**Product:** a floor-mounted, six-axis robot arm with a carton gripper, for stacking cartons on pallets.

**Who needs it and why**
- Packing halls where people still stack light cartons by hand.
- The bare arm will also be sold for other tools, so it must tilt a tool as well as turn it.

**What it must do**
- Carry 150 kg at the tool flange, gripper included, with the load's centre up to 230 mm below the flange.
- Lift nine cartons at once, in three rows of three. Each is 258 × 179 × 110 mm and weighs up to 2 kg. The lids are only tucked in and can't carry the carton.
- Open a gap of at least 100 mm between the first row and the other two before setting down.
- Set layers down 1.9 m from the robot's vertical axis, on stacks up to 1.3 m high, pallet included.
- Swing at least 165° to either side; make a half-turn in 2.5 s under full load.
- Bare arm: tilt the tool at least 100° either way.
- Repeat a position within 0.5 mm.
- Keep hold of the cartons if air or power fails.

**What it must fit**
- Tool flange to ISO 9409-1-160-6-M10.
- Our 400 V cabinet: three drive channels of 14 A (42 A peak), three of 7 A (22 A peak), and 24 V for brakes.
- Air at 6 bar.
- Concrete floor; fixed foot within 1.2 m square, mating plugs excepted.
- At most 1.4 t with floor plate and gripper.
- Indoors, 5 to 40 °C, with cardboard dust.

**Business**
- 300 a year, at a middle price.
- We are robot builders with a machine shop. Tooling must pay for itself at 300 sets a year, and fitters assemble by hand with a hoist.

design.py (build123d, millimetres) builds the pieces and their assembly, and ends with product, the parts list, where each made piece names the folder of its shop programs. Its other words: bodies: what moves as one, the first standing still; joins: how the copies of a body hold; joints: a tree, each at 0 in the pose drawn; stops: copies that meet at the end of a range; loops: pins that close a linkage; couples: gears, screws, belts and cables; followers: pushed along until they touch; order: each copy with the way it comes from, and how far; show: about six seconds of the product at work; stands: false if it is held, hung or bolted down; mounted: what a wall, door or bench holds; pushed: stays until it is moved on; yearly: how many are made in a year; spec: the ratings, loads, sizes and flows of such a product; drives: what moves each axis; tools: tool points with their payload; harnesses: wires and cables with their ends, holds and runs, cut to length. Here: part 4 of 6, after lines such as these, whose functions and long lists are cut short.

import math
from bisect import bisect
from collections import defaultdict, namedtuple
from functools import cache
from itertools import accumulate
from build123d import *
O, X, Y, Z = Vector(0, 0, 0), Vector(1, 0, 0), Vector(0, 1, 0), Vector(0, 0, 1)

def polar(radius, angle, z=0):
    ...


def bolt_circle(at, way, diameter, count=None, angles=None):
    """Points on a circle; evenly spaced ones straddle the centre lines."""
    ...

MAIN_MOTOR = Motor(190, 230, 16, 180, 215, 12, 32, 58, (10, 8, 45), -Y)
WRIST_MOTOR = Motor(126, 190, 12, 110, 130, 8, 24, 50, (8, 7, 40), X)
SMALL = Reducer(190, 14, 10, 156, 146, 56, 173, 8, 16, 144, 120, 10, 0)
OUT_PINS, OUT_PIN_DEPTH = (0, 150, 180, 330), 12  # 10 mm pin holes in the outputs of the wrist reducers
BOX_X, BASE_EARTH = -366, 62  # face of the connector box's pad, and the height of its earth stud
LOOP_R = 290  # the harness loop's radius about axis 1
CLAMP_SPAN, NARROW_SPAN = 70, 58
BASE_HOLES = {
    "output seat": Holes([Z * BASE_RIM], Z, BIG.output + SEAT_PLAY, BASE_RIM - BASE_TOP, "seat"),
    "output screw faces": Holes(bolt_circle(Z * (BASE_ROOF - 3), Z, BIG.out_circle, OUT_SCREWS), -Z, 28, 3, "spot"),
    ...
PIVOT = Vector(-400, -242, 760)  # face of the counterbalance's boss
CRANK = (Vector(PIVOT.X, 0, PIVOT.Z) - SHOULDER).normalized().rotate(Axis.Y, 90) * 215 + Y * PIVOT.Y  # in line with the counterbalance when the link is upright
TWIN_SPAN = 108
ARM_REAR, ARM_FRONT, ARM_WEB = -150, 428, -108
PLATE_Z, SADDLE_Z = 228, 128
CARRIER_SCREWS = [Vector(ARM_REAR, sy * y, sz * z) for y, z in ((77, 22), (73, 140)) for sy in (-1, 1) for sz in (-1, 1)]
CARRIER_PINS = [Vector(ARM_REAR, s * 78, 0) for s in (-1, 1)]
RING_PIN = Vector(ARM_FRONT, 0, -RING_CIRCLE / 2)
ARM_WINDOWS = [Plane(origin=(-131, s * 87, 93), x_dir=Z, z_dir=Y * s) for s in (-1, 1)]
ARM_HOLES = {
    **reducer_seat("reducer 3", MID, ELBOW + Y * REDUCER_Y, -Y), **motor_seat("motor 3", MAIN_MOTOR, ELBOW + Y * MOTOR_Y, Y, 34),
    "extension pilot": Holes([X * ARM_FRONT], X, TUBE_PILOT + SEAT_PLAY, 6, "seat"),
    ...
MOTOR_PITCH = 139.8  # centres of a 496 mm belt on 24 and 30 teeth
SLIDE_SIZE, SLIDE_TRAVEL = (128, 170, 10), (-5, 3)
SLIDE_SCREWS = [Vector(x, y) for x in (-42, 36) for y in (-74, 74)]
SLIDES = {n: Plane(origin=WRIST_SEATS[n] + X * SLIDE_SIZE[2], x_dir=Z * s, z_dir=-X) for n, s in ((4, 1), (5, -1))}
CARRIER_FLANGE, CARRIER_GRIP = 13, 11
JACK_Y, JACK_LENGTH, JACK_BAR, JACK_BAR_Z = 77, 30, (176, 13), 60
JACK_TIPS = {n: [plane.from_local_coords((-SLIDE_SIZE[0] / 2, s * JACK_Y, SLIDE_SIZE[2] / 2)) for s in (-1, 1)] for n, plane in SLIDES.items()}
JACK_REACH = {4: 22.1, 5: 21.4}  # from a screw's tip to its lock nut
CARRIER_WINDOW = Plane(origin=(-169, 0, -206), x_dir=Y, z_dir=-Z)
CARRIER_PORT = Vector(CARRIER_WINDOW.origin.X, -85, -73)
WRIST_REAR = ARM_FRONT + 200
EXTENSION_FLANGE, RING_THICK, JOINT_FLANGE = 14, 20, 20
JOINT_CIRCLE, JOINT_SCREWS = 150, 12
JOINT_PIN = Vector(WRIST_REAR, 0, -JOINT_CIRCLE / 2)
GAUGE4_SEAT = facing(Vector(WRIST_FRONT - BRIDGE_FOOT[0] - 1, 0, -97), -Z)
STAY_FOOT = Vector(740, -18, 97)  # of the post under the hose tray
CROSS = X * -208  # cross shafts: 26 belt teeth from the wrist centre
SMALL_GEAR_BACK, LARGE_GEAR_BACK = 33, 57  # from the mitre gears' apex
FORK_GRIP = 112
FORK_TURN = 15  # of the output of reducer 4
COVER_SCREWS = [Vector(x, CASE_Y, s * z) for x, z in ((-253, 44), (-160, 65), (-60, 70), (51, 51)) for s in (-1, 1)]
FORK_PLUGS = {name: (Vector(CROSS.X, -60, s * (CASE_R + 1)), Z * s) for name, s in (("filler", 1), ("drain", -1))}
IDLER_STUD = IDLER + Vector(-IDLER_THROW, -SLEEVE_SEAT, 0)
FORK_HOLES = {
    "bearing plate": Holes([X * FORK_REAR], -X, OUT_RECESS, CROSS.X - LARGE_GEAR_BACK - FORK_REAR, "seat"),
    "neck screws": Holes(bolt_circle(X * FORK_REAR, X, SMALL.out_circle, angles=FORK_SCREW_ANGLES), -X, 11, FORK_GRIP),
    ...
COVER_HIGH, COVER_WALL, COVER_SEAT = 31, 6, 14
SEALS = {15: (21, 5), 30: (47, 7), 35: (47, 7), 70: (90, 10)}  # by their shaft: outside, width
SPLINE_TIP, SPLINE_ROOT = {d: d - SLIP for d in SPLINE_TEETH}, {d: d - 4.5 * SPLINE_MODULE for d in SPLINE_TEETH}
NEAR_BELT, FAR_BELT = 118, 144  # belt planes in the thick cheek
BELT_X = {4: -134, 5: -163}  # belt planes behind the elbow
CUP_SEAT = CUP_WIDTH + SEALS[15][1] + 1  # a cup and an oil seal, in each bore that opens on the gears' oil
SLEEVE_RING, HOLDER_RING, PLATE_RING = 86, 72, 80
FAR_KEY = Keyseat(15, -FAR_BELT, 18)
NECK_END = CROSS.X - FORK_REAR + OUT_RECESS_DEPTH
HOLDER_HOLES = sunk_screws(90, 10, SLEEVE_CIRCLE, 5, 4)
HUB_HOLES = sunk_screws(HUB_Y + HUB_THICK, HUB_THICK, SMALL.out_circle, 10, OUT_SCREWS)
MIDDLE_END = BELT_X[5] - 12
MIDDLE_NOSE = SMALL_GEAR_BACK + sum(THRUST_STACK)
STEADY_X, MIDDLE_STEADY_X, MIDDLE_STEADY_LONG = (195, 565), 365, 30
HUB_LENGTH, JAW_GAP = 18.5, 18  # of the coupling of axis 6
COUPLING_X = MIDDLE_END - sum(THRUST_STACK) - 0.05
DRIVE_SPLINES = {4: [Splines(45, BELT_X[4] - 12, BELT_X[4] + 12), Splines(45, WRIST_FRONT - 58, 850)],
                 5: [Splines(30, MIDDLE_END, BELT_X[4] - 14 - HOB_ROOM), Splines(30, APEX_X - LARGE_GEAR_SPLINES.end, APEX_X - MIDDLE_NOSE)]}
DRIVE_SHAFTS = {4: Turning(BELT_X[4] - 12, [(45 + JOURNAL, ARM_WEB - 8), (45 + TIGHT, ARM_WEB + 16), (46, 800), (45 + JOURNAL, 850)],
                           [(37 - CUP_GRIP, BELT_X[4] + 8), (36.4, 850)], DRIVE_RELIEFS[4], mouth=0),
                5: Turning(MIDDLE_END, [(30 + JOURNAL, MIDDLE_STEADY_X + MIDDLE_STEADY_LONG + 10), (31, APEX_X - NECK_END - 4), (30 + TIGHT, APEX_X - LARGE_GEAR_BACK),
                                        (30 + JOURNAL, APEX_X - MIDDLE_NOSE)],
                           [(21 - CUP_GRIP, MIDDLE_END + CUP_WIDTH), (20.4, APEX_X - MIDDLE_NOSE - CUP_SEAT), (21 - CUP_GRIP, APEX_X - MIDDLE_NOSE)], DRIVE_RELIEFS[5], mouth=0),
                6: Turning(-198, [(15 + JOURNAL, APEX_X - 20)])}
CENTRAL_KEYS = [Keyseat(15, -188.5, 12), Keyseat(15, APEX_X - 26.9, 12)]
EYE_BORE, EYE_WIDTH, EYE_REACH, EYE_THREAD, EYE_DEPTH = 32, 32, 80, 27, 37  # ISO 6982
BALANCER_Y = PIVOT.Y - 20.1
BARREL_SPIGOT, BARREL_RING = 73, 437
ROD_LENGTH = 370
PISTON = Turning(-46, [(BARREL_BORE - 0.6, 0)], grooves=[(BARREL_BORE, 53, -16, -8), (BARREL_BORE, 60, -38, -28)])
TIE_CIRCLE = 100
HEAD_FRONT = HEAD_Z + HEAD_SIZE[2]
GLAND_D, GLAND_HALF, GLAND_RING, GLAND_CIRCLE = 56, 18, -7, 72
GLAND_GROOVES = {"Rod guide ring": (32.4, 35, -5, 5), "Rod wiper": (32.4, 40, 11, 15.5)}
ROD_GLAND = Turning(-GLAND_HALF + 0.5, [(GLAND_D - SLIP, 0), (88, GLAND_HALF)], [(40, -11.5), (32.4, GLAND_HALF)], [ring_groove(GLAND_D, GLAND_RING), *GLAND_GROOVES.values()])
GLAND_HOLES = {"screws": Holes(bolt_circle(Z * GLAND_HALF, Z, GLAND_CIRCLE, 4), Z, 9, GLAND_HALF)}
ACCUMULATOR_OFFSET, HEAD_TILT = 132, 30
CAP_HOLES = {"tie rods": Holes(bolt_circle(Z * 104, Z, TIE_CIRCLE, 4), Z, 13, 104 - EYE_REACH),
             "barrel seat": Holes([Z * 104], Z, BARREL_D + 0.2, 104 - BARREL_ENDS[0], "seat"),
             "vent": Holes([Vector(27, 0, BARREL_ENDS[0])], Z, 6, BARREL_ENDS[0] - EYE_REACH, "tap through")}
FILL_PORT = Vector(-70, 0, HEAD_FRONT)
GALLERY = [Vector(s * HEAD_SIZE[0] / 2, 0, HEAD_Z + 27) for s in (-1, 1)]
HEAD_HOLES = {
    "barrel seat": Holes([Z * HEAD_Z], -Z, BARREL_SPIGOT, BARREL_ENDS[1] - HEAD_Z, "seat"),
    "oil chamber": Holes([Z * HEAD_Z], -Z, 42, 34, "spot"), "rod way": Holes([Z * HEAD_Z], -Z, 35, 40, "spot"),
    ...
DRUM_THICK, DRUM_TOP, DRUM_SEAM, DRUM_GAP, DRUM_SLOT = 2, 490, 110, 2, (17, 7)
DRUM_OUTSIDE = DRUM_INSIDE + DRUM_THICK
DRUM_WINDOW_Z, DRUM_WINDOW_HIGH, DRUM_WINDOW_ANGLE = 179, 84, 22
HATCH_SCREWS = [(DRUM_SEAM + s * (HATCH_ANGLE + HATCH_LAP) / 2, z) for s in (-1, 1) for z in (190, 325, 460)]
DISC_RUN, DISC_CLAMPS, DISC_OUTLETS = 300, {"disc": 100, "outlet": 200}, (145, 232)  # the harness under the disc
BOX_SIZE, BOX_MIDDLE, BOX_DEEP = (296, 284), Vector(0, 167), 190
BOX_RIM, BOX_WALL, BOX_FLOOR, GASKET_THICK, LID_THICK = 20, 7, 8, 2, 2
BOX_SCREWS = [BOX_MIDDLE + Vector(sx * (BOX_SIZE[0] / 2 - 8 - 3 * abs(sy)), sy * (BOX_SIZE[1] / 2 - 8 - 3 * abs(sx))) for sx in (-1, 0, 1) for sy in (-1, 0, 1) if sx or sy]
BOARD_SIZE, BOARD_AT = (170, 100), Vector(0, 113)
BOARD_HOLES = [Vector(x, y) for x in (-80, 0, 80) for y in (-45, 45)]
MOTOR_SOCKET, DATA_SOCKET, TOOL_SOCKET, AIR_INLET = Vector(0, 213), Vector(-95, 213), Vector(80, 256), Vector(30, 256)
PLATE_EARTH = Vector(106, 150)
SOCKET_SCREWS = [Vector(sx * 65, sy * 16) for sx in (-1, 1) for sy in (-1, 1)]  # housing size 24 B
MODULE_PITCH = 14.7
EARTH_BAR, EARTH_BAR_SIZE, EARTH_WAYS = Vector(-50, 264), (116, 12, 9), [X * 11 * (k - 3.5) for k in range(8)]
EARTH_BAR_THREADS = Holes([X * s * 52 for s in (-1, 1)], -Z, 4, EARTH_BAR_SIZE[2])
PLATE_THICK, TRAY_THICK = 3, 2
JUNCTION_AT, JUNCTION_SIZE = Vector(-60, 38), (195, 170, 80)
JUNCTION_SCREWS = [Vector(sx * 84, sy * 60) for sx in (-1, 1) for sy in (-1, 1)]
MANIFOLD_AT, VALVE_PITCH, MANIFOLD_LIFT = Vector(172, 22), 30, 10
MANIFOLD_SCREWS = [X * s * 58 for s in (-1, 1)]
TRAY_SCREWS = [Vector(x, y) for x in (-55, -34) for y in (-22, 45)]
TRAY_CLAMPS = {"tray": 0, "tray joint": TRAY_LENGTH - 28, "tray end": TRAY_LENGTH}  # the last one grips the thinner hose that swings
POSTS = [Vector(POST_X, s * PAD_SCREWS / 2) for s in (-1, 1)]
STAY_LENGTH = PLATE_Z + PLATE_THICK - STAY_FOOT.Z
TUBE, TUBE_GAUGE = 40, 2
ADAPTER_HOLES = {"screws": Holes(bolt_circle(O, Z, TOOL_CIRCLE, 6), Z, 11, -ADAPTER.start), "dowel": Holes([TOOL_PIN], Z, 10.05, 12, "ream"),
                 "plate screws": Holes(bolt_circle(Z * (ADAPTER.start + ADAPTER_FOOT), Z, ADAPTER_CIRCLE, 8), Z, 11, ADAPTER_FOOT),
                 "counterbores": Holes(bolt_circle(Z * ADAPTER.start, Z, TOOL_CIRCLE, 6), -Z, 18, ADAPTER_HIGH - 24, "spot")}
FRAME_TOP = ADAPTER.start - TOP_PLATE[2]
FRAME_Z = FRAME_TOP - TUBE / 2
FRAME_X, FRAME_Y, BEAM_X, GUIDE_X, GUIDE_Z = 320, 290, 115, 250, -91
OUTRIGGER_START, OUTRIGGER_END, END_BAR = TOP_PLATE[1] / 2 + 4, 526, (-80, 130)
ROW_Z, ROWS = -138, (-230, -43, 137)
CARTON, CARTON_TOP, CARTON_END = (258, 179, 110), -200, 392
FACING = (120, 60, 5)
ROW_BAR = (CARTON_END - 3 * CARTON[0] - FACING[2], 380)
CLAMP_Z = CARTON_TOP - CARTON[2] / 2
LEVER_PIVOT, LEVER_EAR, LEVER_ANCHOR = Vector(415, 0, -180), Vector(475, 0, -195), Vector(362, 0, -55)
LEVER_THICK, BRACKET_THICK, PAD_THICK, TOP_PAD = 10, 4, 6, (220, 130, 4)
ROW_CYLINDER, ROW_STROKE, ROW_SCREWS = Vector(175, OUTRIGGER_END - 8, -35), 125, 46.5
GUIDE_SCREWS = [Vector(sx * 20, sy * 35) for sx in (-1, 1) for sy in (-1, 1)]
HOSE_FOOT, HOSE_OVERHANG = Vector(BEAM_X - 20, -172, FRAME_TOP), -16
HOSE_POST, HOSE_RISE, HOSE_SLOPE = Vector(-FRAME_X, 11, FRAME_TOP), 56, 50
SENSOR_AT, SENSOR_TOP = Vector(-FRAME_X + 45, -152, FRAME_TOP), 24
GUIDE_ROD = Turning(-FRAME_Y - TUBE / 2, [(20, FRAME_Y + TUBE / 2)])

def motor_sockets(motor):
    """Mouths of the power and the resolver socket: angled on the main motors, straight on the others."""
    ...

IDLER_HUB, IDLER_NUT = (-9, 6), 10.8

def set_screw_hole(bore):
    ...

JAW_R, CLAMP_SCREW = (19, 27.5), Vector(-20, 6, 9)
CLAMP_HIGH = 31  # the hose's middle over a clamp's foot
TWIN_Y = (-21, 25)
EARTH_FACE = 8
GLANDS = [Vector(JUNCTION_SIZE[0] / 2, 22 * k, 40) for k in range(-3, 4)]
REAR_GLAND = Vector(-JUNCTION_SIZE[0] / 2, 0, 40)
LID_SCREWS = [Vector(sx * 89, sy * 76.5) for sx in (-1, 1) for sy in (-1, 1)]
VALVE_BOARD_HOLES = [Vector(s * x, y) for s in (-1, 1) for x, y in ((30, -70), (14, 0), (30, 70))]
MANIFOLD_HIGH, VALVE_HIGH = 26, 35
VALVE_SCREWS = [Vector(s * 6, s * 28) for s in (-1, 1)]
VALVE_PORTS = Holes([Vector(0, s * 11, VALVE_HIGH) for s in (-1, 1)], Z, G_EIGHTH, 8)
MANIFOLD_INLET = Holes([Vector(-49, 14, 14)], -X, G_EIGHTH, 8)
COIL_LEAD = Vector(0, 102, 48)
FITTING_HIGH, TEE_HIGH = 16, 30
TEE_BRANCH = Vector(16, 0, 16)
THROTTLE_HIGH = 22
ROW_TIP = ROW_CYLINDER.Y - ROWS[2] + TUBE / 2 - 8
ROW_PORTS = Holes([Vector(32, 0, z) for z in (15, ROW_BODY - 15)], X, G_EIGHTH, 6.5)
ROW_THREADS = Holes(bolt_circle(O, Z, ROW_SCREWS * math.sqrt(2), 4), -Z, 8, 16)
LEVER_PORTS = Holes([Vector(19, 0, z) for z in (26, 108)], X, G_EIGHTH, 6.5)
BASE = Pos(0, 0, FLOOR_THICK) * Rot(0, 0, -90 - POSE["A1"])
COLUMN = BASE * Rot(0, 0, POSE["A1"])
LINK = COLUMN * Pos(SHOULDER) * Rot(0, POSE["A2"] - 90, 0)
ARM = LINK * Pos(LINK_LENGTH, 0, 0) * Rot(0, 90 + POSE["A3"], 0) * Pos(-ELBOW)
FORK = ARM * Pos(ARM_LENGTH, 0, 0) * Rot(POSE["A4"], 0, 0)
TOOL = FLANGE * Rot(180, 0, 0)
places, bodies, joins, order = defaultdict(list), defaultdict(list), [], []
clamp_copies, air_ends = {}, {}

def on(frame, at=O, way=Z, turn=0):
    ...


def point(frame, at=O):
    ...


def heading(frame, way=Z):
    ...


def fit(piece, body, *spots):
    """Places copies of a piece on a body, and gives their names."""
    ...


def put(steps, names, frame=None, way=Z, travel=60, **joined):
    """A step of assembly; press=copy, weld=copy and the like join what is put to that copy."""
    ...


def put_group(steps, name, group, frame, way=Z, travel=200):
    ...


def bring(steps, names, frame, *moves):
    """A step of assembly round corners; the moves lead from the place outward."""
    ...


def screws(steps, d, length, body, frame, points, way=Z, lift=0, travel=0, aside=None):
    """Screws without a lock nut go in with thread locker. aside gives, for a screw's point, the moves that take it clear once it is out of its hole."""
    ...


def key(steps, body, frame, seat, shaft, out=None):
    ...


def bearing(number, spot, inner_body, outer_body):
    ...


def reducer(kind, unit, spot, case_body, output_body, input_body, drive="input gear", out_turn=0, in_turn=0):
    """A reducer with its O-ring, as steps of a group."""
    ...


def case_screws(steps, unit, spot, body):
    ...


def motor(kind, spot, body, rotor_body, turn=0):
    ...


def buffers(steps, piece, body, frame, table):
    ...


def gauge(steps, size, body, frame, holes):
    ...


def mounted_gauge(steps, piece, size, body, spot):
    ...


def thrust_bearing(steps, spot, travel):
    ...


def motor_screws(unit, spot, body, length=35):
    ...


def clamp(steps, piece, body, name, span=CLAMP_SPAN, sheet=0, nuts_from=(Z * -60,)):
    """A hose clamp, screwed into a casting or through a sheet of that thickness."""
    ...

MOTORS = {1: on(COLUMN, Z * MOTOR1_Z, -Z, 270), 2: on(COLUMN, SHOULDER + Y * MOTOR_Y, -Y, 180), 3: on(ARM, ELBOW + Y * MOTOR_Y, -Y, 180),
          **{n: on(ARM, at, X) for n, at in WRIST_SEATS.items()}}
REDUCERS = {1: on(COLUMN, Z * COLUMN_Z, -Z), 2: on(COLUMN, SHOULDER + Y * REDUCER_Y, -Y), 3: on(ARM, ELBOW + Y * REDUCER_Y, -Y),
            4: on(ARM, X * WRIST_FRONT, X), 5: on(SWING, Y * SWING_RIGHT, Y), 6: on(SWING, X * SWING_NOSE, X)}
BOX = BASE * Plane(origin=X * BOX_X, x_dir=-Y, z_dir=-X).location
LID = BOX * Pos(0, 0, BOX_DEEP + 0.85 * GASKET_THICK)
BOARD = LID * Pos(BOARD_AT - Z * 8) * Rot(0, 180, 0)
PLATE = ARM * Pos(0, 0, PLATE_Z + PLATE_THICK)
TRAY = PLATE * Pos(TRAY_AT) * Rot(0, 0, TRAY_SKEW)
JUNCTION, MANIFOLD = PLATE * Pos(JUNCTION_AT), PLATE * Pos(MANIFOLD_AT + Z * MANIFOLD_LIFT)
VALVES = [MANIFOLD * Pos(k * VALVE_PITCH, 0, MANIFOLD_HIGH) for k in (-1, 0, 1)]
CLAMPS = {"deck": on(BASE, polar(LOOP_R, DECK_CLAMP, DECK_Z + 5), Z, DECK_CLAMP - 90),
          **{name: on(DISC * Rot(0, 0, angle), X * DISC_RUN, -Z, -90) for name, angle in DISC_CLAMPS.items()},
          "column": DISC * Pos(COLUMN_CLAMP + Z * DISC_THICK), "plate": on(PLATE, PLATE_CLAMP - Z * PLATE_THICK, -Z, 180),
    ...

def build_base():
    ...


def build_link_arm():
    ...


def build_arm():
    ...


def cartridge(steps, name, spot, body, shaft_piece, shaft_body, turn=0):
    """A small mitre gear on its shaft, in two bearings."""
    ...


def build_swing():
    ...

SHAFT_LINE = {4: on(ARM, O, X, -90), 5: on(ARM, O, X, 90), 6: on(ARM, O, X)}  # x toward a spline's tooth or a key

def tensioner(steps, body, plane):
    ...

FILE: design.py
def build_wrist():
    steps, housing, shafts, central, outer_shaft, cross = [], [], [], [], [], []
    put(steps, fit("Arm extension", "arm", ARM))
    put(steps, fit("Clamp ring", "arm", on(ARM, X * (ARM_FRONT + EXTENSION_FLANGE), X)), ARM, X, 220)
    put(housing, fit("Wrist housing", "arm", ARM))
    put(housing, fit("Extension dowel", "arm", on(ARM, JOINT_PIN + X * 12, -X)), ARM, -X, press="Wrist housing-1")
    put_group(steps, "wrist housing", housing, ARM, X, 60)
    screws(steps, 10, 40, "arm", ARM, bolt_circle(X * (WRIST_REAR - JOINT_FLANGE), X, JOINT_CIRCLE, JOINT_SCREWS), -X)
    put_group(steps, "reducer 4", reducer("Wrist", SMALL, REDUCERS[4], "arm", "fork", "shaft 4", "hollow eccentric", FORK_TURN, -90), REDUCERS[4], Z, 100)
    case_screws(steps, SMALL, REDUCERS[4], "arm")

    shaft = put(outer_shaft, fit("Outer drive shaft", "shaft 4", SHAFT_LINE[4]))
    spot = SHAFT_LINE[4] * Pos(0, 0, MIDDLE_STEADY_X)
    joins.append([put(outer_shaft, fit("Middle steady sleeve", "shaft 4", spot) + fit("Middle steady bush", "shaft 4", spot), ARM, -X, 560), shaft, "press"])
    put(outer_shaft, fit("Needle bearing HK3020", "shaft 4", SHAFT_LINE[4] * Pos(0, 0, DRIVE_SHAFTS[4].start)), ARM, -X, press=shaft)
    put_group(steps, "outer shaft", outer_shaft, ARM, -X, 460)

    neck = on(FORK, CROSS, -X)
    shaft = put(shafts, fit("Middle drive shaft", "shaft 5", SHAFT_LINE[5]))
    for x, way in zip(STEADY_X, (-X, X)):
        spot = SHAFT_LINE[5] * Pos(0, 0, x)
        joins.append([put(shafts, fit("Steady sleeve", "shaft 5", spot) + fit("Steady bush", "shaft 5", spot), ARM, way, 420), shaft, "press"])
    put(shafts, fit("Needle bearing HK1514", "shaft 5", SHAFT_LINE[5] * Pos(0, 0, DRIVE_SHAFTS[5].start)), ARM, -X, press=shaft)
    put(shafts, fit("Shaft seal 15", "shaft 5", neck * Pos(0, 0, MIDDLE_NOSE + CUP_SEAT - SEALS[15][1])), ARM, X, press=shaft)
    put(shafts, fit("Needle bearing HK1514", "shaft 5", neck * Pos(0, 0, MIDDLE_NOSE)), ARM, X, press=shaft)
    inner, outer = bearing("6006", neck * Pos(0, 0, LARGE_GEAR_BACK), "shaft 5", "fork")
    group = [{"put": [inner, outer]}]
    plate = put(group, fit("Bearing plate", "fork", neck), ARM, -X, press=outer)
    put(group, fit("Shaft seal 30", "fork", neck * Pos(0, 0, NECK_END - 8)), ARM, -X, press=plate)
    put(group, fit("Plate O-ring", "fork", neck * Pos(0, 0, PLATE_RING)), ARM, X)
    put_group(shafts, "bearing plate", group, ARM, X, 100)
    joins.append([inner, shaft, "press"])
    put(shafts, fit("Large mitre gear", "shaft 5", neck * Rot(0, 0, -90)), ARM, X, glue=shaft)
    shaft = put(central, fit("Central drive shaft", "shaft 6", SHAFT_LINE[6]))
    key(central, "shaft 6", SHAFT_LINE[6], CENTRAL_KEYS[1], shaft)
    put(central, fit("Central mitre gear", "shaft 6", neck), ARM, X, press=shaft)
    thrust_bearing(central, neck * Pos(0, 0, SMALL_GEAR_BACK), 1200)
    put_group(shafts, "central shaft", central, ARM, X, 1200)
    put_group(steps, "inner shafts", shafts, ARM, X, 1200)

    group = []
    fork = put(group, fit("Fork", "fork", FORK))
    put(group, fit("Fork dowel", "fork", *[on(FORK, p - X * OUT_PIN_DEPTH, X) for p in FORK_HOLES["neck pins"].at]), FORK, -X, press=fork)  # they carry axis 4's torque, 8 kN each at its peak
    for at, way in FORK_PLUGS.values():
        put(group, fit("Oil plug", "fork", on(FORK, at - way * 4, way)), FORK, way)
    put_group(steps, "fork", group, FORK, X, 100)
    put(steps, fit("Hardened washer", "fork", *[on(FORK, p + X * FORK_GRIP, X) for p in FORK_HOLES["neck screws"].at]), FORK, X, 300)
    screws(steps, 10, 130, "fork", FORK, FORK_HOLES["neck screws"].at, X, FORK_GRIP + 2)
    buffers(steps, "Wrist buffer", "fork", FORK, FORK_HOLES)
    mounted_gauge(steps, "Gauge bridge", "Medium", "arm", ARM * GAUGE4_SEAT.location)
    right = on(FORK, CROSS, Y)
    spindles = {"cross shaft 5": right * Rot(0, 0, 15), "swing shaft": on(FORK, O, Y, 15)}
    far = [put(cross, fit("Cross shaft", "cross shaft 5", spindles["cross shaft 5"]))]
    put(cross, fit("Large mitre gear", "cross shaft 5", spindles["cross shaft 5"]), right, -Z, 230, glue=far[0])
    inner, outer = bearing("6006", right * Pos(0, 0, LARGE_GEAR_BACK), "cross shaft 5", "fork")
    put(cross, [inner, outer], right)
    joins.append([inner, far[0], "press"])
    holder = put(cross, fit("Bearing holder", "fork", right), right, press=outer)
    put(cross, fit("Bearing cap", "fork", right * Pos(0, 0, 90)), right, press=holder)
    put(cross, fit("Sleeve O-ring", "fork", right * Pos(0, 0, HOLDER_RING)), right, -Z, 250)
    put_group(steps, "cross shaft", cross, right, Z, 320)
    screws(steps, 5, 12, "fork", right, HOLDER_HOLES["screws"].at, Z, -5.5)
    near = [cartridge(steps, "neck cartridge", on(FORK, CROSS, -Y), "fork", "Hollow shaft", "cross shaft 6", 7.5)]

    put_group(steps, "swing housing", build_swing(), FORK, X, 250)
    near += [cartridge(steps, "cheek cartridge", on(FORK, O, -Y), "fork", "Hollow shaft", "hollow shaft", 7.5)]
    joins.append(["Bearing 61914 inner ring-1", "Cartridge sleeve-3", "press"])  # a push fit, as this bearing floats
    far += [put(steps, fit("Cross shaft", "swing shaft", spindles["swing shaft"]), FORK, Y, 330)]
    joins.append([far[1], "Swing reducer eccentric-1", "press"])
    hub = on(FORK, O, Y)
    put(steps, fit("Hub cover", "fork", hub), hub)
    screws(steps, 10, 35, "fork", hub, HUB_HOLES["screws"].at, Z, -10.5)

    for at, body, shaft, wheel in zip((CROSS, O), ("cross shaft 6", "hollow shaft"), near, ("Plain near pulley", "Near pulley")):
        put(steps, fit(wheel, body, on(FORK, at - Y * NEAR_BELT, -Y, 7.5)), FORK, -Y, 80, glue=shaft)
    gauge(steps, "Medium", "fork", FORK, FORK_HOLES["gauge"])
    stud = on(FORK, IDLER_STUD, -Y)
    put(steps, fit("Tensioner stud", "fork", stud * Pos(0, 0, 67)), stud)
    put(steps, fit("Tensioner spacer", "fork", stud), stud, Z, 80)
    put(steps, fit("Cheek belt", "fork", on(FORK, CROSS - Y * NEAR_BELT, -Y)), FORK, -Y, 80)
    tensioner(steps, "near tensioner", NEAR_BELT)
    for (body, spindle), shaft, wheel in zip(spindles.items(), far, ("Plain far pulley", "Far pulley")):
        key(steps, body, spindle, FAR_KEY, shaft, -Z)
        put(steps, fit(wheel, body, spindle * Pos(0, 0, -FAR_BELT)), FORK, -Y, press=shaft)
        put(steps, fit("Circlip 15", body, spindle * Pos(0, 0, -157.05)), FORK, -Y)
    put(steps, fit("Cheek belt", "fork", on(FORK, CROSS - Y * FAR_BELT, -Y)), FORK, -Y)
    tensioner(steps, "far tensioner", NEAR_BELT + IDLER_HUB[1] + IDLER_NUT - IDLER_HUB[0])
    put(steps, fit("Belt cover", "fork", FORK), FORK, -Y)
    screws(steps, 6, 25, "fork", FORK, COVER_SCREWS, -Y, COVER_SEAT)
    put(order, fit("Extension dowel", "arm", on(ARM, RING_PIN - X * 12, X)), ARM, X, press="Arm-1")
    put_group(order, "wrist", steps, ARM, X, 700)
    screws(order, 10, 50, "arm", ARM, ARM_HOLES["ring screws"].at, X, EXTENSION_FLANGE + RING_THICK, aside=lambda p: [Vector(0, p.Y, p.Z) * 3])


def build_wrist_drives():
    inner, outer = bearing("6009", on(ARM, X * ARM_WEB, X), "shaft 4", "arm")
    put(order, [inner, outer], ARM, -X, 140)
    joins.extend([[inner, "Outer drive shaft-1", "press"], [outer, "Arm-1", "press"]])
    put(order, fit("Large washer", "arm", *[on(ARM, p, -X) for p in ARM_HOLES["bearing screws"].at]), ARM, -X, 140)
    screws(order, 8, 16, "arm", ARM, ARM_HOLES["bearing screws"].at, -X, 2, 140)
    for n, size in ((4, "Outer"), (5, "Middle")):
        spot, d = SHAFT_LINE[n] * Pos(0, 0, BELT_X[n]) * Rot(180, 0, 0), DRIVE_SPLINES[n][0].d
        put(order, fit(f"{size} shaft pulley", f"shaft {n}", spot), ARM, -X, 120)  # by hand, so that no press load passes a bearing
        way = set_screw_hole(d).way
        put(order, fit("Set screw", f"shaft {n}", on(spot, way * SPLINE_TIP[d] / 2, way) * Pos(0, 0, 10)), spot, way, 25)
        put(order, fit("Motor belt", "arm", SHAFT_LINE[n] * Pos(-MOTOR_PITCH, 0, BELT_X[n]) * Rot(180, 0, 0)), ARM, -X, 120)
    thrust_bearing(order, on(SHAFT_LINE[6], Z * (MIDDLE_END - 0.02), -Z), 60)
    key(order, "shaft 6", SHAFT_LINE[6], CENTRAL_KEYS[0], "Central drive shaft-1", -Z)
    hub = on(SHAFT_LINE[6], Z * COUPLING_X, -Z)
    put(order, fit("Shaft coupling hub", "shaft 6", hub), hub, clamp="Central drive shaft-1")  # it sets the shaft's end play
    screws(order, 6, 20, "shaft 6", hub, [CLAMP_SCREW], Y)
    put(order, fit("Coupling spider", "shaft 6", hub * Pos(0, 0, HUB_LENGTH)), hub, press="Shaft coupling hub-1")
    put(order, fit("Carrier dowel", "arm", *[on(ARM, p + X * 10, -X) for p in CARRIER_PINS]), ARM, -X, press="Arm-1")
    carrier = []
    put(carrier, fit("Motor carrier", "arm", ARM))
    for n, tips in JACK_TIPS.items():
        back = -SLIDES[n].x_dir
        for tip in tips:
            jack = []
            screw = put(jack, fit("Jack screw", "arm", on(ARM, tip + back * JACK_LENGTH, back, 30)))
            put(jack, fit("Jack nut", "arm", on(ARM, tip + back * JACK_REACH[n], back, 30)), ARM, -back, JACK_LENGTH)
            put_group(carrier, screw.lower() + " with its nut", jack, ARM, back, 25)
    put_group(order, "motor carrier", carrier, ARM, -X, 100)
    screws(order, 8, 25, "arm", ARM, CARRIER_SCREWS, -X, CARRIER_FLANGE - 2)
    for n, turn in ((4, -90), (5, 90), (6, 0)):
        group, body = [], "shaft 6" if n == 6 else f"rotor {n}"
        rotor = put(group, motor("Wrist", MOTORS[n], "arm", body, turn))
        if n == 6:
            hub = SHAFT_LINE[6] * Pos(0, 0, COUPLING_X - 2 * HUB_LENGTH - JAW_GAP)
            put(group, fit("Motor coupling hub", body, hub), hub, clamp=rotor)
            screws(group, 6, 20, body, hub, [CLAMP_SCREW], Y)
            joins.append(["Coupling spider-1", "Motor coupling hub-1", "press"])
        else:
            put(group, fit("Motor pulley", body, SHAFT_LINE[n] * Pos(-MOTOR_PITCH, 0, BELT_X[n]) * Rot(180, 0, 0)), ARM, X, press=rotor)
            seat = ARM * SLIDES[n].location
            put(order, fit("Motor slide", "arm", seat), seat, Z, 120)
            put(order, fit("Slide washer", "arm", *[seat * Pos(p + Z * SLIDE_SIZE[2]) for p in SLIDE_SCREWS]), seat, Z, 120)
            screws(order, 8, 25, "arm", seat, SLIDE_SCREWS, Z, SLIDE_SIZE[2] + 1.6)
        put_group(order, f"motor {n}", group, ARM, -X, 120)
        motor_screws(WRIST_MOTOR, MOTORS[n], "arm", 25 if n == 6 else 20)
    for seat, casting in (*((seat, "Arm-1") for seat in ARM_WINDOWS), (CARRIER_WINDOW, "Motor carrier-1")):
        put(order, fit("Window plug", "arm", ARM * seat.location), ARM, seat.z_dir, 20, press=casting)
    put(order, fit("Port plug", "arm", on(ARM, CARRIER_PORT, -Y)), ARM, -Y, 20, press="Motor carrier-1")


BALANCER_ENDS = [Vector(point(frame, (at.X, BALANCER_Y, at.Z))) for frame, at in ((COLUMN, PIVOT), (LINK, CRANK))]
BALANCER_SPAN = (BALANCER_ENDS[1] - BALANCER_ENDS[0]).length
BALANCER_WAY = (BALANCER_ENDS[1] - BALANCER_ENDS[0]).normalized()
BALANCER = Plane(origin=BALANCER_ENDS[0], x_dir=Vector(heading(COLUMN, Y)).cross(BALANCER_WAY), z_dir=BALANCER_WAY).location


def build_balancer():
    pins = {"column": on(COLUMN, PIVOT, -Y), "link arm": on(LINK, CRANK, -Y)}
    for body, spot in pins.items():
        put(order, fit("Balancer pin", body, spot), spot, Z, 80, press=f"{body.capitalize()}-1")
    steps, ram = [], []
    head, shoulder = BALANCER * Rot(0, 0, -HEAD_TILT), BALANCER * Pos(0, 0, BALANCER_SPAN - EYE_REACH - ROD_LENGTH)
    gland, barrel, front = [], [], head * Pos(0, 0, HEAD_FRONT)
    put(steps, fit("Balancer head", "balancer", head))
    put(gland, fit("Rod gland", "balancer", front))
    put(gland, fit("Rod seal", "balancer", on(front, Z * ROD_GLAND.inside[0][1], -Z)), head, -Z)
    for piece, (_, _, low, _) in GLAND_GROOVES.items():
        put(gland, fit(piece, "balancer", front * Pos(0, 0, low + 0.15)), head)
    put(gland, fit("Gland O-ring", "balancer", front * Pos(0, 0, GLAND_RING)), head, -Z)
    put_group(steps, "gland", gland, head, Z, 60)
    screws(steps, 8, 30, "balancer", front, GLAND_HOLES["screws"].at)
    name = put(ram, fit("Piston rod", "balancer rod", shoulder))
    put(ram, fit("Piston", "balancer rod", shoulder), head, -Z, glue=name)  # 250 N m, with thread locker
    for piece, (_, _, low, _) in zip(("Piston seal", "Piston guide ring"), PISTON.grooves):
        put(ram, fit(piece, "balancer rod", shoulder * Pos(0, 0, low)), head, Z if piece == "Piston seal" else -Z, 450)
    put_group(steps, "piston", ram, head, -Z, 200)
    put(barrel, fit("Balancer barrel", "balancer", head))
    put(barrel, fit("Barrel seal", "balancer", head * Pos(0, 0, BARREL_RING)), head)
    put_group(steps, "barrel", barrel, head, -Z, 360)
    put(steps, fit("Tie rod", "balancer", *[head * Pos(p + Z * 20) for p in HEAD_HOLES["tie rods"].at]), head, -Z)
    put(steps, fit("Balancer cap", "balancer", head), head, -Z)
    put(steps, fit("Nut M12", "balancer", *[on(head, p, -Z) for p in bolt_circle(Z * EYE_REACH, Z, TIE_CIRCLE, 4)]), head, -Z)
    put(steps, fit("Breather", "balancer", on(head, (CAP_HOLES["vent"].at[0].X, 0, EYE_REACH), -Z)), head, -Z)
    put(steps, fit("Rod eye", "balancer", BALANCER), head, -Z)
    put(steps, fit("Rod eye", "balancer rod", on(BALANCER, Z * BALANCER_SPAN, -Z)), head)
    put(steps, fit("Accumulator", "balancer", *[on(head, p, -Z) for p in HEAD_HOLES["accumulator ports"].at]), head, -Z)
    put(steps, fit("Gallery plug", "balancer", on(head, GALLERY[0], -X)), head, -X)
    put(steps, fit("Pressure gauge", "balancer", on(head, GALLERY[1], X)), head, X)
    put(steps, fit("Fill valve", "balancer", head * Pos(FILL_PORT)), head)
    put_group(order, "balancer", steps, COLUMN, -Y, 300)
    for body, spot in pins.items():
        put(order, fit("Circlip 32", body, spot * Pos(0, 0, 36.25)), spot)


def build_connector_box():
    box, lid = [], []
    put(box, fit("Connector box", "base", BOX))
    put(box, fit("Cable transit", "base", on(BOX, Y * DRUM_WINDOW_Z, -Z)), BOX, -Z)
    put(box, fit("Transit nut", "base", BOX * Pos(0, DRUM_WINDOW_Z, BOX_FLOOR)), BOX, Z, 200)
    put_group(order, "connector box", box, BOX)
    screws(order, 8, 20, "base", BASE, BASE_HOLES["box screws"].at, -X, BOX_FLOOR)
    put(order, fit("Earth stud", "base", BOX * Pos(0, BASE_EARTH, BOX_FLOOR)), BOX, Z, 220)
    put(order, fit("Box gasket", "base", BOX * Pos(0, 0, BOX_DEEP)), BOX)
    outside = LID * Pos(0, 0, LID_THICK)
    put(lid, fit("Connector plate", "base", LID))
    put(lid, fit("Earth stud", "base", on(LID, PLATE_EARTH, -Z)), LID, -Z)
    put(lid, fit("Nut M8", "base", outside * Pos(PLATE_EARTH)), LID)
    put(lid, fit("Motor socket", "base", outside * Pos(MOTOR_SOCKET)), LID)
    screws(lid, 4, 8, "base", LID, [MOTOR_SOCKET + p for p in SOCKET_SCREWS], -Z)
    put(lid, fit("Earth bar", "base", on(LID, EARTH_BAR, -Z, 180)), LID, -Z)
    screws(lid, 4, 8, "base", outside, [EARTH_BAR + p for p in EARTH_BAR_THREADS.at])
    put(lid, fit("Signal socket", "base", outside * Pos(TOOL_SOCKET)) + fit("Data socket", "base", outside * Pos(DATA_SOCKET)) + fit("Air inlet", "base", outside * Pos(AIR_INLET)), LID)
    put(lid, fit("Panel nut", "base", *[on(LID, p, -Z) for p in (TOOL_SOCKET, AIR_INLET)]) + fit("Data socket nut", "base", on(LID, DATA_SOCKET, -Z)), LID, -Z)
    put(lid, fit("Board spacer", "base", *[on(BOARD, p, -Z) for p in BOARD_HOLES]), BOARD)
    screws(lid, 3, 5, "base", outside, [BOARD_AT + p for p in BOARD_HOLES])
    put(lid, fit("Resolver board", "base", BOARD), BOARD)
    screws(lid, 3, 5, "base", BOARD, BOARD_HOLES, Z, 1.6)
    put_group(order, "connector plate", lid, LID)
    screws(order, 6, 16, "base", outside, BOX_SCREWS)
    put(order, fit("Drum hatch", "base", BASE), BASE, polar(1, DRUM_SEAM), 250)
    for angle, z in HATCH_SCREWS:
        screws(order, 6, 12, "base", BASE, [polar(DRUM_OUTSIDE + DRUM_THICK, angle, z)], polar(1, angle))


def fittings(steps, body, frame, ports, piece="Air fitting", high=FITTING_HIGH, turn=0):
    """Screws fittings into ports, and gives their mouths."""
    names = fit(piece, body, *[on(frame, p, ports.way, turn) for p in ports.at])
    put(steps, names, frame, ports.way, 12)
    return [{"on": name, "by": "fitting", "at": point(frame, p + ports.way * high), "out": heading(frame, ports.way)} for name, p in zip(names, ports.at)]


def throttled(steps, body, frame, ports, tee=False):
    """Screws a flow control into each port of a cylinder; it takes the tube itself, or a tee."""
    mouths = fittings(steps, body, frame, ports, "Threaded flow control" if tee else "Flow control", THROTTLE_HIGH, 90)
    return fittings(steps, body, frame, ports._replace(at=[p + ports.way * THROTTLE_HIGH for p in ports.at]), "Air tee", TEE_HIGH) if tee else mouths


def build_valve_gear():
    clamp(order, "Twin clamp", "link arm", "lower link", TWIN_SPAN)
    clamp(order, "Motor hose clamp", "link arm", "upper link")
    clamp(order, "Motor hose clamp", "arm", "arm")
    put(order, fit("Plate post", "arm", *[ARM * Pos(p + Z * SADDLE_Z) for p in POSTS]), ARM)
    put(order, fit("Tray stay", "arm", ARM * Pos(STAY_FOOT)), ARM)
    steps = []
    put(steps, fit("Valve plate", "arm", ARM * Pos(0, 0, PLATE_Z)))
    put(steps, fit("Hose tray", "arm", TRAY), TRAY)
    screws(steps, 6, 12, "arm", TRAY, TRAY_SCREWS, Z, TRAY_THICK)
    put(steps, fit("Nut M6", "arm", *[on(TRAY, p - Z * PLATE_THICK, -Z) for p in TRAY_SCREWS]), TRAY, -Z)
    clamp(steps, "Supply hose clamp", "arm", "collar", NARROW_SPAN, PLATE_THICK)
    for piece, name in zip(("Tool hose clamp", "Tool hose clamp", "Supply hose clamp"), TRAY_CLAMPS):
        clamp(steps, piece, "arm", name, NARROW_SPAN, TRAY_THICK)
    clamp(steps, "Branch clamp", "arm", "plate", sheet=PLATE_THICK)
    put(steps, fit("Junction box", "arm", JUNCTION), JUNCTION)
    screws(steps, 5, 12, "arm", JUNCTION, JUNCTION_SCREWS, Z, 3, 90)
    put(steps, fit("Nut M5", "arm", *[on(JUNCTION, p - Z * PLATE_THICK, -Z) for p in JUNCTION_SCREWS]), JUNCTION, -Z)
    put(steps, fit("Cable gland", "arm", *[on(JUNCTION, p, X) for p in GLANDS]), JUNCTION, X)
    put(steps, fit("Supply gland", "arm", on(JUNCTION, REAR_GLAND, -X)), JUNCTION, -X)
    put(steps, fit("Board pillar", "arm", *[JUNCTION * Pos(p + Z * 3) for p in VALVE_BOARD_HOLES]), JUNCTION, Z, 90)
    put(steps, fit("Valve board", "arm", JUNCTION * Pos(0, 0, 33)), JUNCTION)
    screws(steps, 3, 5, "arm", JUNCTION, VALVE_BOARD_HOLES, Z, 34.6)
    put_group(order, "valve plate", steps, ARM)
    screws(order, 8, 20, "arm", ARM, ARM_HOLES["plate screws"].at, Z, PLATE_THICK + 3, 100)
    screws(order, 8, 120, "arm", PLATE, POSTS)
    screws(order, 8, 150, "arm", ARM, [STAY_FOOT], Z, STAY_LENGTH + TRAY_THICK)
    put(order, fit("Manifold spacer", "arm", *[on(MANIFOLD, p, -Z) for p in MANIFOLD_SCREWS]), MANIFOLD)
    steps = []
    put(steps, fit("Valve manifold", "arm", MANIFOLD))
    air_ends["manifold"] = fittings(steps, "arm", MANIFOLD, MANIFOLD_INLET, "Check valve")  # keeps the grip if the air fails
    for k, spot in enumerate(VALVES):
        put(steps, fit("Valve body", "arm", spot) + fit("Valve coil", "arm", spot, spot * Rot(0, 0, 180)), spot)
        screws(steps, 4, 45, "arm", spot, VALVE_SCREWS, Z, VALVE_HIGH)
        air_ends[f"valve {k}"] = fittings(steps, "arm", spot, VALVE_PORTS)
    put_group(order, "valves", steps, MANIFOLD)
    screws(order, 5, 25, "arm", MANIFOLD, MANIFOLD_SCREWS, Z, 5)
    bring(order, fit("Nut M5", "arm", *[on(MANIFOLD, p - Z * (MANIFOLD_LIFT + PLATE_THICK), -Z) for p in MANIFOLD_SCREWS]), MANIFOLD, Z * -15, Y * -150)


def lever_cylinder(y):
    way = (LEVER_EAR - LEVER_ANCHOR).normalized()
    return TOOL * Plane(origin=LEVER_ANCHOR + Y * y, x_dir=way.cross(Y), z_dir=way).location


CLAMP_UNITS = (("front", "flange", ROWS[0]), ("rear", "carriage", ROWS[2]), ("middle", "carriage", ROWS[1]))
CARTON_X = [CARTON_END - (k + 0.5) * CARTON[0] for k in range(3)]


def weld_row(steps, y, body):
    """A row bar with its end plate, lever brackets and three top pads."""
    row = TOOL * Pos(0, y, 0)
    bar = put(steps, fit("Row bar", body, row * Pos(sum(ROW_BAR) / 2, 0, ROW_Z)), TOOL, -Z)
    plate = put(steps, fit("End plate", body, on(row, (ROW_BAR[0] - PAD_THICK, 0, CLAMP_Z), X)), TOOL, -X, weld=bar)
    for side, y in ((-Y, -TUBE / 2), (Y, TUBE / 2 + BRACKET_THICK)):
        put(steps, fit("Lever bracket", body, on(row, Y * y, -Y)), TOOL, X, 100, weld=bar)
    for x in CARTON_X:
        post = put(steps, fit("Pad post", body, row * Pos(x, 0, (ROW_Z - TUBE / 2 + CARTON_TOP + TOP_PAD[2]) / 2) * Rot(0, 90, 0)), TOOL, -Z, weld=bar)
        put(steps, fit("Top pad", body, row * Pos(x, 0, CARTON_TOP)), TOOL, -Z, weld=post)
    return bar, plate


def pin(steps, piece, body, spot, grip):
    put(steps, fit(piece, body, spot * Pos(0, 0, grip / 2)), spot, Z, grip + 8)
    put(steps, fit("E-clip", body, spot * Pos(0, 0, -grip / 2 - 1.22)), spot, -X, 14)

def build_gripper():
    steps, carriage, along = [], [], Rot(0, 0, 90)
    bars = [put(steps, fit("Frame bar", "flange", TOOL * Pos(0, -FRAME_Y, FRAME_Z)))]
    beams = fit("Frame beam", "flange", *[TOOL * Pos(x, 0, FRAME_Z) * along for x in (-FRAME_X, -BEAM_X, BEAM_X, FRAME_X)])
    put(steps, beams, TOOL, weld=bars[0])
    bars += [put(steps, fit("Frame bar", "flange", TOOL * Pos(0, FRAME_Y, FRAME_Z)), TOOL, Y)]
    top = put(steps, fit("Top plate", "flange", TOOL * Pos(0, 0, FRAME_TOP)), TOOL, weld=beams[1])
    cap = put(steps, fit("Outrigger cap", "flange", on(TOOL, (0, OUTRIGGER_START, FRAME_TOP + TUBE / 2), -Y)), TOOL, weld=top)
    arm = put(steps, fit("Outrigger", "flange", TOOL * Pos(0, (OUTRIGGER_END + OUTRIGGER_START) / 2, FRAME_TOP + TUBE / 2) * along), TOOL, weld=cap)
    end = put(steps, fit("End bar", "flange", TOOL * Pos(sum(END_BAR) / 2, OUTRIGGER_END + TUBE / 2, FRAME_TOP + TUBE / 2)), TOOL, weld=arm)
    cylinder = on(TOOL, ROW_CYLINDER, -Y)
    put(steps, fit("Cylinder plate", "flange", cylinder * Pos(0, 0, -8)), TOOL, Z, 90, weld=end)
    put(steps, fit("Hose post", "flange", on(TOOL, HOSE_POST + Y * PAD_THICK, -Y)), TOOL, weld=beams[0])
    put(steps, fit("Hose foot", "flange", TOOL * Pos(HOSE_FOOT)), TOOL, weld=beams[2])
    put(steps, fit("Sensor tab", "flange", TOOL * Pos(SENSOR_AT)), TOOL, weld=beams[0])
    packers = [put(steps, fit("Packer", "flange", TOOL * Pos(x, ROWS[0], ROW_Z + TUBE / 2)), TOOL, -Z, weld=beam) for x, beam in ((-BEAM_X, beams[1]), (BEAM_X, beams[2]))]
    rows = [weld_row(steps, ROWS[0], "flange")]
    guides = [TOOL * Pos(s * GUIDE_X, (ROWS[1] + ROWS[2]) / 2, ROW_Z + TUBE / 2) for s in (-1, 1)]
    rows += [weld_row(carriage, ROWS[1], "carriage")]
    saddles = fit("Saddle", "carriage", *guides)
    put(carriage, saddles, TOOL, weld=rows[1][0])
    rows += [weld_row(carriage, ROWS[2], "carriage")]
    put(carriage, fit("Drive lug", "carriage", on(TOOL, (ROW_CYLINDER.X, ROWS[2] - TUBE / 2, 0), -Y)), TOOL, weld=rows[2][0])
    joins.extend([a, b, "weld"] for a, b in [(top, beams[2]), (arm, bars[1]), *[(bars[1], b) for b in beams], *[(rows[0][0], p) for p in packers], *[(rows[2][0], s) for s in saddles]])
    for spot in guides:
        put(carriage, fit("Guide block", "carriage", spot * Pos(0, 0, PAD_THICK)), TOOL)
        screws(carriage, 6, 16, "carriage", spot, GUIDE_SCREWS, -Z, aside=lambda p: [Y * -p.Y, Z * -200])
    put_group(steps, "carriage", carriage, TOOL, -Z)
    rods = [Vector(s * GUIDE_X, 0, GUIDE_Z) for s in (-1, 1)]
    put(steps, fit("Guide rod", "flange", *[on(TOOL, p, Y) for p in rods]), TOOL, -Y, 650)
    for side in (Y, -Y):
        put(steps, fit("Large washer", "flange", *[on(TOOL, p - side * GUIDE_ROD.start, side) for p in rods]), TOOL, side)
        screws(steps, 8, 20, "flange", TOOL, rods, side, 2 - GUIDE_ROD.start)
    row_bodies = ("flange", "carriage", "carriage")
    plugs = [(bar, "flange", Vector(s * (FRAME_X + TUBE / 2), y, FRAME_Z), X * s) for bar, y in zip(bars, (-FRAME_Y, FRAME_Y)) for s in (-1, 1)]
    plugs += [(end, "flange", Vector(x, OUTRIGGER_END + TUBE / 2, FRAME_TOP + TUBE / 2), way) for x, way in zip(END_BAR, (-X, X))]
    plugs += [(bar, body, Vector(ROW_BAR[1], y, ROW_Z), X) for (bar, _), body, y in zip(rows, row_bodies, ROWS)]
    for tube, body, at, way in plugs:
        put(steps, fit("Tube plug", body, on(TOOL, at, way)), TOOL, way, 70, press=tube)

    group, upright = [], cylinder * Rot(0, 0, 90)
    put(group, fit("Row cylinder body", "flange", upright) + fit("Row cylinder rod", "carriage", upright))
    put(group, fit("Rod nut", "carriage", cylinder * Pos(0, 0, ROW_TIP)), cylinder)
    air_ends["cylinder 0"] = throttled(group, "flange", upright, ROW_PORTS)
    put_group(steps, "row cylinder", group, TOOL, Z, 100)
    screws(steps, 8, 20, "flange", cylinder, ROW_THREADS.at, -Z, 8)
    put(steps, fit("Rod nut", "carriage", cylinder * Pos(0, 0, ROW_TIP + 8 + LEVER_THICK)), cylinder, Z, 25)

    for k, (name, body, y) in enumerate(CLAMP_UNITS, 1):
        group, pivot, spot = [], on(TOOL, LEVER_PIVOT + Y * y, -Y), lever_cylinder(y)
        lever = put(group, fit("Hanging lever", f"{name} lever", pivot * Pos(0, 0, -LEVER_THICK / 2)))
        bar = put(group, fit("Clamp bar", f"{name} lever", on(TOOL, (CARTON_END + FACING[2], y, CLAMP_Z), X)), TOOL, -X, weld=lever)
        put(group, fit("Rubber facing", f"{name} lever", on(TOOL, (CARTON_END, y, CLAMP_Z), X)), TOOL, -X, glue=bar)
        put_group(steps, f"{name} lever", group, TOOL, X)
        put(steps, fit("Lever spacer", body, *[on(pivot, way * (TUBE / 2 - 0.1), -way) for way in (Z, -Z)]), TOOL, X)
        pin(steps, "Long pivot pin", body, pivot, TUBE + 2 * BRACKET_THICK)
        put(steps, fit("Lever cylinder body", f"{name} cylinder", spot) + fit("Lever cylinder rod", f"{name} rod", spot), spot, X, 100)
        pin(steps, "Long pivot pin", body, on(TOOL, LEVER_ANCHOR + Y * y, -Y, -90), TUBE + 2 * BRACKET_THICK)
        pin(steps, "Short pivot pin", f"{name} rod", on(TOOL, LEVER_EAR + Y * y, -Y, 180), 20)
        air_ends[f"cylinder {k}"] = throttled(steps, f"{name} cylinder", spot, LEVER_PORTS, tee=name == "rear")
    for (_, plate), body, y in zip(rows, row_bodies, ROWS):
        put(steps, fit("Rubber facing", body, on(TOOL, (ROW_BAR[0], y, CLAMP_Z), X)), TOOL, -Z, 80, glue=plate)
    clamp(steps, "Supply hose clamp", "flange", "gripper", NARROW_SPAN, PAD_THICK)
    clamp(steps, "Tube clamp", "flange", "beam", NARROW_SPAN, PAD_THICK, (Z * -15, X * -40, Z * 200))
    put(steps, fit("Carton sensor", "flange", TOOL * Pos(SENSOR_AT)), TOOL)
    put(steps, fit("Sensor nut", "flange", on(TOOL, SENSOR_AT, -Z)), TOOL, -Z, 160)
    put(order, fit("Gripper adapter", "flange", TOOL), TOOL, -Z)
    screws(order, 10, 40, "flange", TOOL, ADAPTER_HOLES["counterbores"].at, -Z, -ADAPTER_HOLES["counterbores"].depth, 90)
    put_group(order, "gripper", steps, TOOL, -Z)
    screws(order, 10, 25, "flange", TOOL, ADAPTER_HOLES["plate screws"].at, aside=lambda p: [*([X * -35] if p.X < -100 else []), Z * 60, Vector(p.X, p.Y) * 3])
    for k, side in ((1, Y), (2, Y), (0, -Y)):
        for x in CARTON_X:
            put(order, fit("Carton", row_bodies[k], TOOL * Pos(x, ROWS[k], CARTON_TOP)), TOOL, side, 500)


build_base()
build_link_arm()
build_arm()
build_wrist()
build_wrist_drives()
build_balancer()
build_valve_gear()
build_gripper()
build_connector_box()
put(order, fit("Junction lid", "arm", JUNCTION), JUNCTION)
screws(order, 4, 16, "arm", JUNCTION, LID_SCREWS, Z, JUNCTION_SIZE[2] - 4)

# ---------------------------------------------------------------- Wiring
# The cabinet is left out; its rails end at the connector plate.
#   600 V DC bus, six drive channels: axes 1 to 3 take 14 A (42 A peak) by 4 mm2, axes 4 to 6 take 7 A (22 A peak) by 1.5 mm2.
#   Each channel has a module of its own in the motor socket: U, V and W on its three 830 V contacts for 40 A, the brake on two of its 10 A contacts.
#   24 V brake outputs, 1 A each, by a pair in each motor cable. The stop circuit in the cabinet cuts both, and the brakes close.
#   24 V, 0.3 A, and RS-422 from the data socket to the resolver board, which reads each resolver and motor temperature by its own screened cable.
#   The cabinet's batteries hold that supply up until the axes stand and their turn counts are stored. The transit bonds all twelve screens to the earthed box.
#   24 V, 0.8 A, six outputs and one input from the tool socket to the valve board, which drives the six coils and feeds the carton sensor.
#   Each motor's earth core has a terminal of its own on the earth bar, which is wired to the motor socket's leading earth contact, the connector plate and the base.
#   All that ends on the connector plate has a service loop in the box, so that the plate is wired, and its board changed, while it lies open beside it.
#   Air at 6 bar from the inlet through a check valve to the manifold; its valves work the row shift, the front clamp, and the two other clamps together.
#   A meter-out flow control in each cylinder port sets the strokes: the clamps to 200 mm/s at most, the row shift to 300. The cabinet times them.
DATA_NETS = ["+24V", "GND", "TX_P", "TX_N", "RX_P", "RX_N"]
TOOL_NETS = ["+24V", "GND", *(f"VALVE{k}" for k in range(6, 0, -1)), "CARTON"]
SENSOR_NETS = ["VIN", "GND", "CARTON"]
COLOURS = ["brown", "blue", "white", "green", "yellow", "grey", "pink", "red", "black"]
AIR_TUBE = {"kind": "blue PU hose 6x4", "d": 6}
DATA_PLUG = (68, 4)
RESOLVER_PLUGS = {axis: (26 * (axis - 3.5), 34) for axis in range(1, 7)}
COIL_GLANDS, SENSOR_GLAND = (0, 1, 2, 4, 5, 6), 3
# Free lengths: each motor's breakout and its cables to its two plugs; the coils' leads; each tube at its valve and its cylinder.
MOTOR_TAILS = {1: ("shoulder", 240, 270), 2: ("shoulder", 610, 590), 3: ("elbow", 235, 265), 4: ("rear", 135, 165), 5: ("rear", 320, 350), 6: ("rear", 245, 280)}
SERVICE_LOOP, JACKET_END, CORE_LOOP = 450, 40, 340  # folded into the connector box, so that its plate can be laid open beside it
COIL_TAILS = (155, 190, 255, 215, 170, 130)
TUBE_TAILS = ((175, 700), (175, 490), (150, 295), (155, 345), (150, 525), (150, 565))


def resolver_nets(axis):
    return [f"EXC{(axis + 2) // 3}", "GND", f"SIN{axis}_P", f"SIN{axis}_N", f"COS{axis}_P", f"COS{axis}_N", f"TEMP{axis}", "GND"]


def end(copy, by, frame, at, out, row=None, **more):
    return {"on": copy, "by": by, "at": point(frame, at), "out": heading(frame, out), **({"row": heading(frame, row)} if row else {}), **more}


def hold(frame, at, along, **by):
    return {**by, "at": point(frame, at), "along": heading(frame, along)}


def clamped(name, y=0):
    return hold(CLAMPS[name], (0, y, CLAMP_HIGH), X, by=clamp_copies[name])


def led(frame, *points):
    return [point(frame, p) for p in points]


def cable(kind, d, start, stop, nets, amps, colours=COLOURS):
    amps = amps if isinstance(amps, list) else [amps] * len(nets)
    return {"kind": kind, "d": d, "from": start, "to": stop, "cores": [[net, str(k + 1), str(k + 1), colours[k], amps[k]] for k, net in enumerate(nets)]}


def earth_way(k):
    return end("Earth bar-1", "ferrule", LID, EARTH_BAR + EARTH_WAYS[k] - Z * EARTH_BAR_SIZE[2], -Z, X, amps=63, mm2=10)


def service_loop(side, *points):
    """The way that a loop is folded into one side of the connector box."""
    return led(BOX, *[(side * x, y, z) for x, y, z in points])


def robot_harness():
    ends = {"tool": end("Signal socket-1", "solder", LID, TOOL_SOCKET - Z * 10, -Z, X, pitch=1.8), "valves": {"board": "Valve board-1", "ref": "J1", "out": heading(JUNCTION, -X)},
            "air": end("Air inlet-1", "fitting", LID, AIR_INLET - Z * 10, -Z), "manifold": air_ends["manifold"][0]}
    cables = [cable("9x0.25 white robot cable", 6.6, "tool", "valves", TOOL_NETS, [0.8, 0.8] + [0.01] * 7), {"kind": "blue PU hose 8x6", "d": 8, "from": "air", "to": "manifold"}]
    runs = [["box", SERVICE_LOOP, *service_loop(1, (50, 120, 60), (105, 150, 50), (105, 240, 60)), "tool"],
            ["box", SERVICE_LOOP, *service_loop(-1, (50, 120, 60), (105, 170, 45), (70, 260, 50), (-20, 262, 90)), "air"]]
    wires, fans = [], {}
    for n in range(1, 7):
        unit, housing, size, d, amps = (MAIN_MOTOR, f"Main motor housing-{n}", 4, 12.5, 14) if n < 4 else (WRIST_MOTOR, f"Wrist motor housing-{n - 3}", 1.5, 10, 7)
        power, signal = motor_sockets(unit)
        module, side, rank = MOTOR_SOCKET + Vector(MODULE_PITCH * (n - 3.5), 0, -10), math.copysign(1, n - 3.5), abs(n - 3.5)
        spread = Vector(side * 0.3, (1.5 - rank) * 0.4, 1).normalized()
        fans[f"fan {n}"] = hold(LID, module - Z * 55, Z)
        ends |= {f"jacket {n}": {"by": "strip", **hold(BOX, Vector(0, DRUM_WINDOW_Z, 30) + (spread + Z).normalized() * (JACKET_END - 0.2), spread)},
                 f"drive {n}": end("Motor socket-1", "ferrule", LID, module - Y * 6, -Z, Y, pitch=7, amps=40, mm2=6),
                 f"brake {n}": end("Motor socket-1", "ferrule", LID, module + Y * 11, -Z, Y, pitch=4, amps=10, mm2=2.5),
                 f"earth {n}": earth_way(n - 1),
                 f"motor {n}": end(housing, "M23 6", MOTORS[n], power, unit.mouth, Z, keyed="by length"),
                 f"input {n}": {"board": "Resolver board-1", "ref": f"J{n + 1}", "keyed": "numbered sleeves"},
                 f"resolver {n}": end(housing, "M23 8", MOTORS[n], signal, unit.mouth, Z, keyed="by length")}
        # In the order of the motor plug's pins: net, where it ends on the connector plate, size, colour, amps.
        cores = [(f"U{n}", f"drive {n}.1", size, "black", amps), (f"V{n}", f"drive {n}.2", size, "brown", amps), ("PE", f"earth {n}.1", size, "green-yellow", 0),
                 (f"BRAKE{n}+", f"brake {n}.1", 0.75, "white", 1), (f"BRAKE{n}-", f"brake {n}.2", 0.75, "blue", 1), (f"W{n}", f"drive {n}.3", size, "grey", amps)]
        wires += [[net, f"jacket {n}.{k}", contact, f"{mm2} mm2 {colour}", load] for k, (net, contact, mm2, colour, load) in enumerate(cores, 1)]
        cables += [cable(f"6x{size} screened robot cable", d, f"jacket {n}", f"motor {n}", [core[0] for core in cores], [core[4] for core in cores],
                         [colour if mm2 == size else f"{colour} {mm2} mm2" for _, _, mm2, colour, _ in cores]),
                   cable("8x0.14 screened robot cable", 5.4, f"input {n}", f"resolver {n}", resolver_nets(n), 0.05)]
        branch, to_power, to_signal = MOTOR_TAILS[n]
        runs += [["box", JACKET_END, f"jacket {n}"],
                 {"via": [f"jacket {n}", CORE_LOOP, *service_loop(side, (60, 185 - 16 * rank, 110), (105, 205, 70 + 14 * rank), (70, 262, 50 + 14 * rank)), f"fan {n}"], "cover": "twisted"},
                 [f"fan {n}", 52, f"drive {n}"], [f"fan {n}", 54, f"brake {n}"], [f"fan {n}", 115, f"earth {n}"],
                 ["box", SERVICE_LOOP, *service_loop(-side, (10 * rank, 125, 70), (25 + 25 * rank, 65, 50), (35 * rank, 65, 115)), f"input {n}"],
                 [branch, to_power, f"motor {n}"], [branch, to_signal, f"resolver {n}"]]
    holds = {**fans, "box": hold(BOX, (0, DRUM_WINDOW_Z, 30), -Z), "transit": hold(BOX, (0, DRUM_WINDOW_Z, -2), -Z, by="Cable transit-1"),
             "deck": clamped("deck"), "disc": clamped("disc"), "outlet": clamped("outlet"),
             "under disc": hold(COLUMN, polar(DISC_RUN, 124, 462), polar(1, 214)), "shoulder": hold(COLUMN, (-200, 240, 780), (0.2, 0.2, 1)),
             "on disc": hold(COLUMN, (-110, -300, 528), (1, -0.35, 0.2)),
             **{f"{name} {hose}": clamped(name, y) for name in ("column", "lower link") for hose, y in zip(("motors", "tool"), TWIN_Y)},
             "upper link": clamped("upper link"), "arm": clamped("arm"), "plate": clamped("plate"), "elbow": hold(ARM, (-30, 140, 200), (-1, 0.9, 0)), "rear": hold(ARM, (-230, 250, 110), (-1, 0.1, -0.6)),
             "collar": clamped("collar"), "hose end": hold(CLAMPS["collar"], (45, 0, CLAMP_HIGH), X),
             "gland": hold(JUNCTION, REAR_GLAND - X * 7, X, by="Supply gland-1")}
    loop = [polar(LOOP_R, a, z) for a, z in ((90, 150), (60, 150), (20, 150), (-20, 150), (-58, 185), (-76, 290), (-58, 400), (-20, 450), (10, 458))]
    arch = [(700, -375, 80), (950, -345, 150), (1200, -300, 190), (1400, -190, 150)]
    runs += [{"via": ["box", 32, "transit", 352, *led(BASE, (-258, 65, 170), (-225, 165, 156)), "deck", 1680, *led(BASE, *loop), "disc", 126, "under disc"], "cover": "braid"},
             {"via": ["under disc", 470, *led(COLUMN, polar(DISC_RUN, DISC_OUTLETS[0], 500), (-260, 150, 620)), "shoulder"], "cover": "braid"},
             {"via": ["under disc", 415, *led(COLUMN, polar(DISC_RUN, 160, 452)), "outlet", 285, *led(COLUMN, polar(DISC_RUN, DISC_OUTLETS[1], 498)), "on disc"], "cover": "braid"},
             {"via": ["on disc", 195, "column motors"], "cover": "braid"}, {"via": ["on disc", 180, "column tool"], "cover": "braid"},
             {"via": ["column motors", 1005, "lower link motors", 303, "upper link", 810, "arm"], "cover": "conduit 34"},
             {"via": ["arm", 265, *led(ARM, (220, 105, 180)), "plate", 130, "elbow", 265, "rear"], "cover": "braid"},
             {"via": ["column tool", 990, "lower link tool", 1270, *led(LINK, *arch), "collar"], "cover": "conduit 23"},
             ["collar", 45, "hose end", 152, "gland", 70, "valves"], ["hose end", 520, *led(PLATE, (-190, 125, 40), (-60, 150, 25), (70, 110, 14)), "manifold"]]
    return {"name": "Robot", "after": "@connector box", "ends": ends, "holds": holds, "runs": runs, "wires": wires, "cables": cables}


def data_harness():
    ends = {"socket": end("Data socket-1", "solder", LID, DATA_SOCKET - Z * 8, -Z, X, pitch=2), "board": {"board": "Resolver board-1", "ref": "J1"}}
    return {"name": "Data", "after": "Resolver board-1", "ends": ends, "runs": [{"via": ["socket", 130, "board"], "cover": "twisted"}],
            "wires": [[net, f"socket.{k}", f"board.{k}", f"AWG24 {colour}", 0.3 if k < 3 else 0.03] for k, (net, colour) in enumerate(zip(DATA_NETS, COLOURS), 1)]}


def earth_harness():
    ends = {"socket": end("Motor socket-1", "ferrule", LID, MOTOR_SOCKET + Vector(57, 0, -7), X, Y), "bar in": earth_way(7), "bar out": earth_way(6),
            "plate": end("Earth stud-2", "ring M6", LID, PLATE_EARTH - Z * EARTH_FACE, Y, -Z), "base": end("Earth stud-1", "ring M6", BOX, (0, BASE_EARTH, BOX_FLOOR + EARTH_FACE), X + Y * 1.5, Z)}
    return {"name": "Earth", "after": "Earth stud-1", "ends": ends, "runs": [["socket", 145, "bar in"], ["bar out", 200, "plate"], ["plate", 360, *led(BOX, (105, 170, 90)), "base"]],
            "wires": [["PE", f"{start}.1", f"{stop}.1", "4 mm2 green-yellow"] for start, stop in (("socket", "bar in"), ("bar out", "plate"), ("plate", "base"))]}


def air_jumper(k):
    """The middle row's cylinder takes its air from the rear row's."""
    ends = {"tee": end(f"Air tee-{k + 1}", "fitting", places["Air tee"][k], TEE_BRANCH, X), "cylinder": air_ends["cylinder 3"][k]}
    return {"name": f"Jumper {k + 1}", "after": "@gripper", "ends": ends, "runs": [["tee", 200, "cylinder"]], "cables": [{**AIR_TUBE, "from": "tee", "to": "cylinder"}]}


def coil_lead(k):
    valve, side, gland = min(k, 5 - k), k < 3, COIL_GLANDS[k]
    ends = {"board": {"board": "Valve board-1", "ref": f"J{k + 2}", "out": heading(JUNCTION, X)},
            "coil": end(f"Valve coil-{2 * valve + 1 + side}", "lead", VALVES[valve] * Rot(0, 0, 180 * side), COIL_LEAD, Y, X, pitch=2)}
    return {"name": f"Coil {k + 1}", "after": "@valves", "ends": ends, "holds": {"gland": hold(JUNCTION, GLANDS[gland] + X * 7, X, by=f"Cable gland-{gland + 1}")},
            "runs": [["board", 70, "gland", COIL_TAILS[k], "coil"]], "cables": [cable("2x0.5 white cable", 4.5, "board", "coil", ["VIN", f"COIL{k + 1}"], 0.13)]}
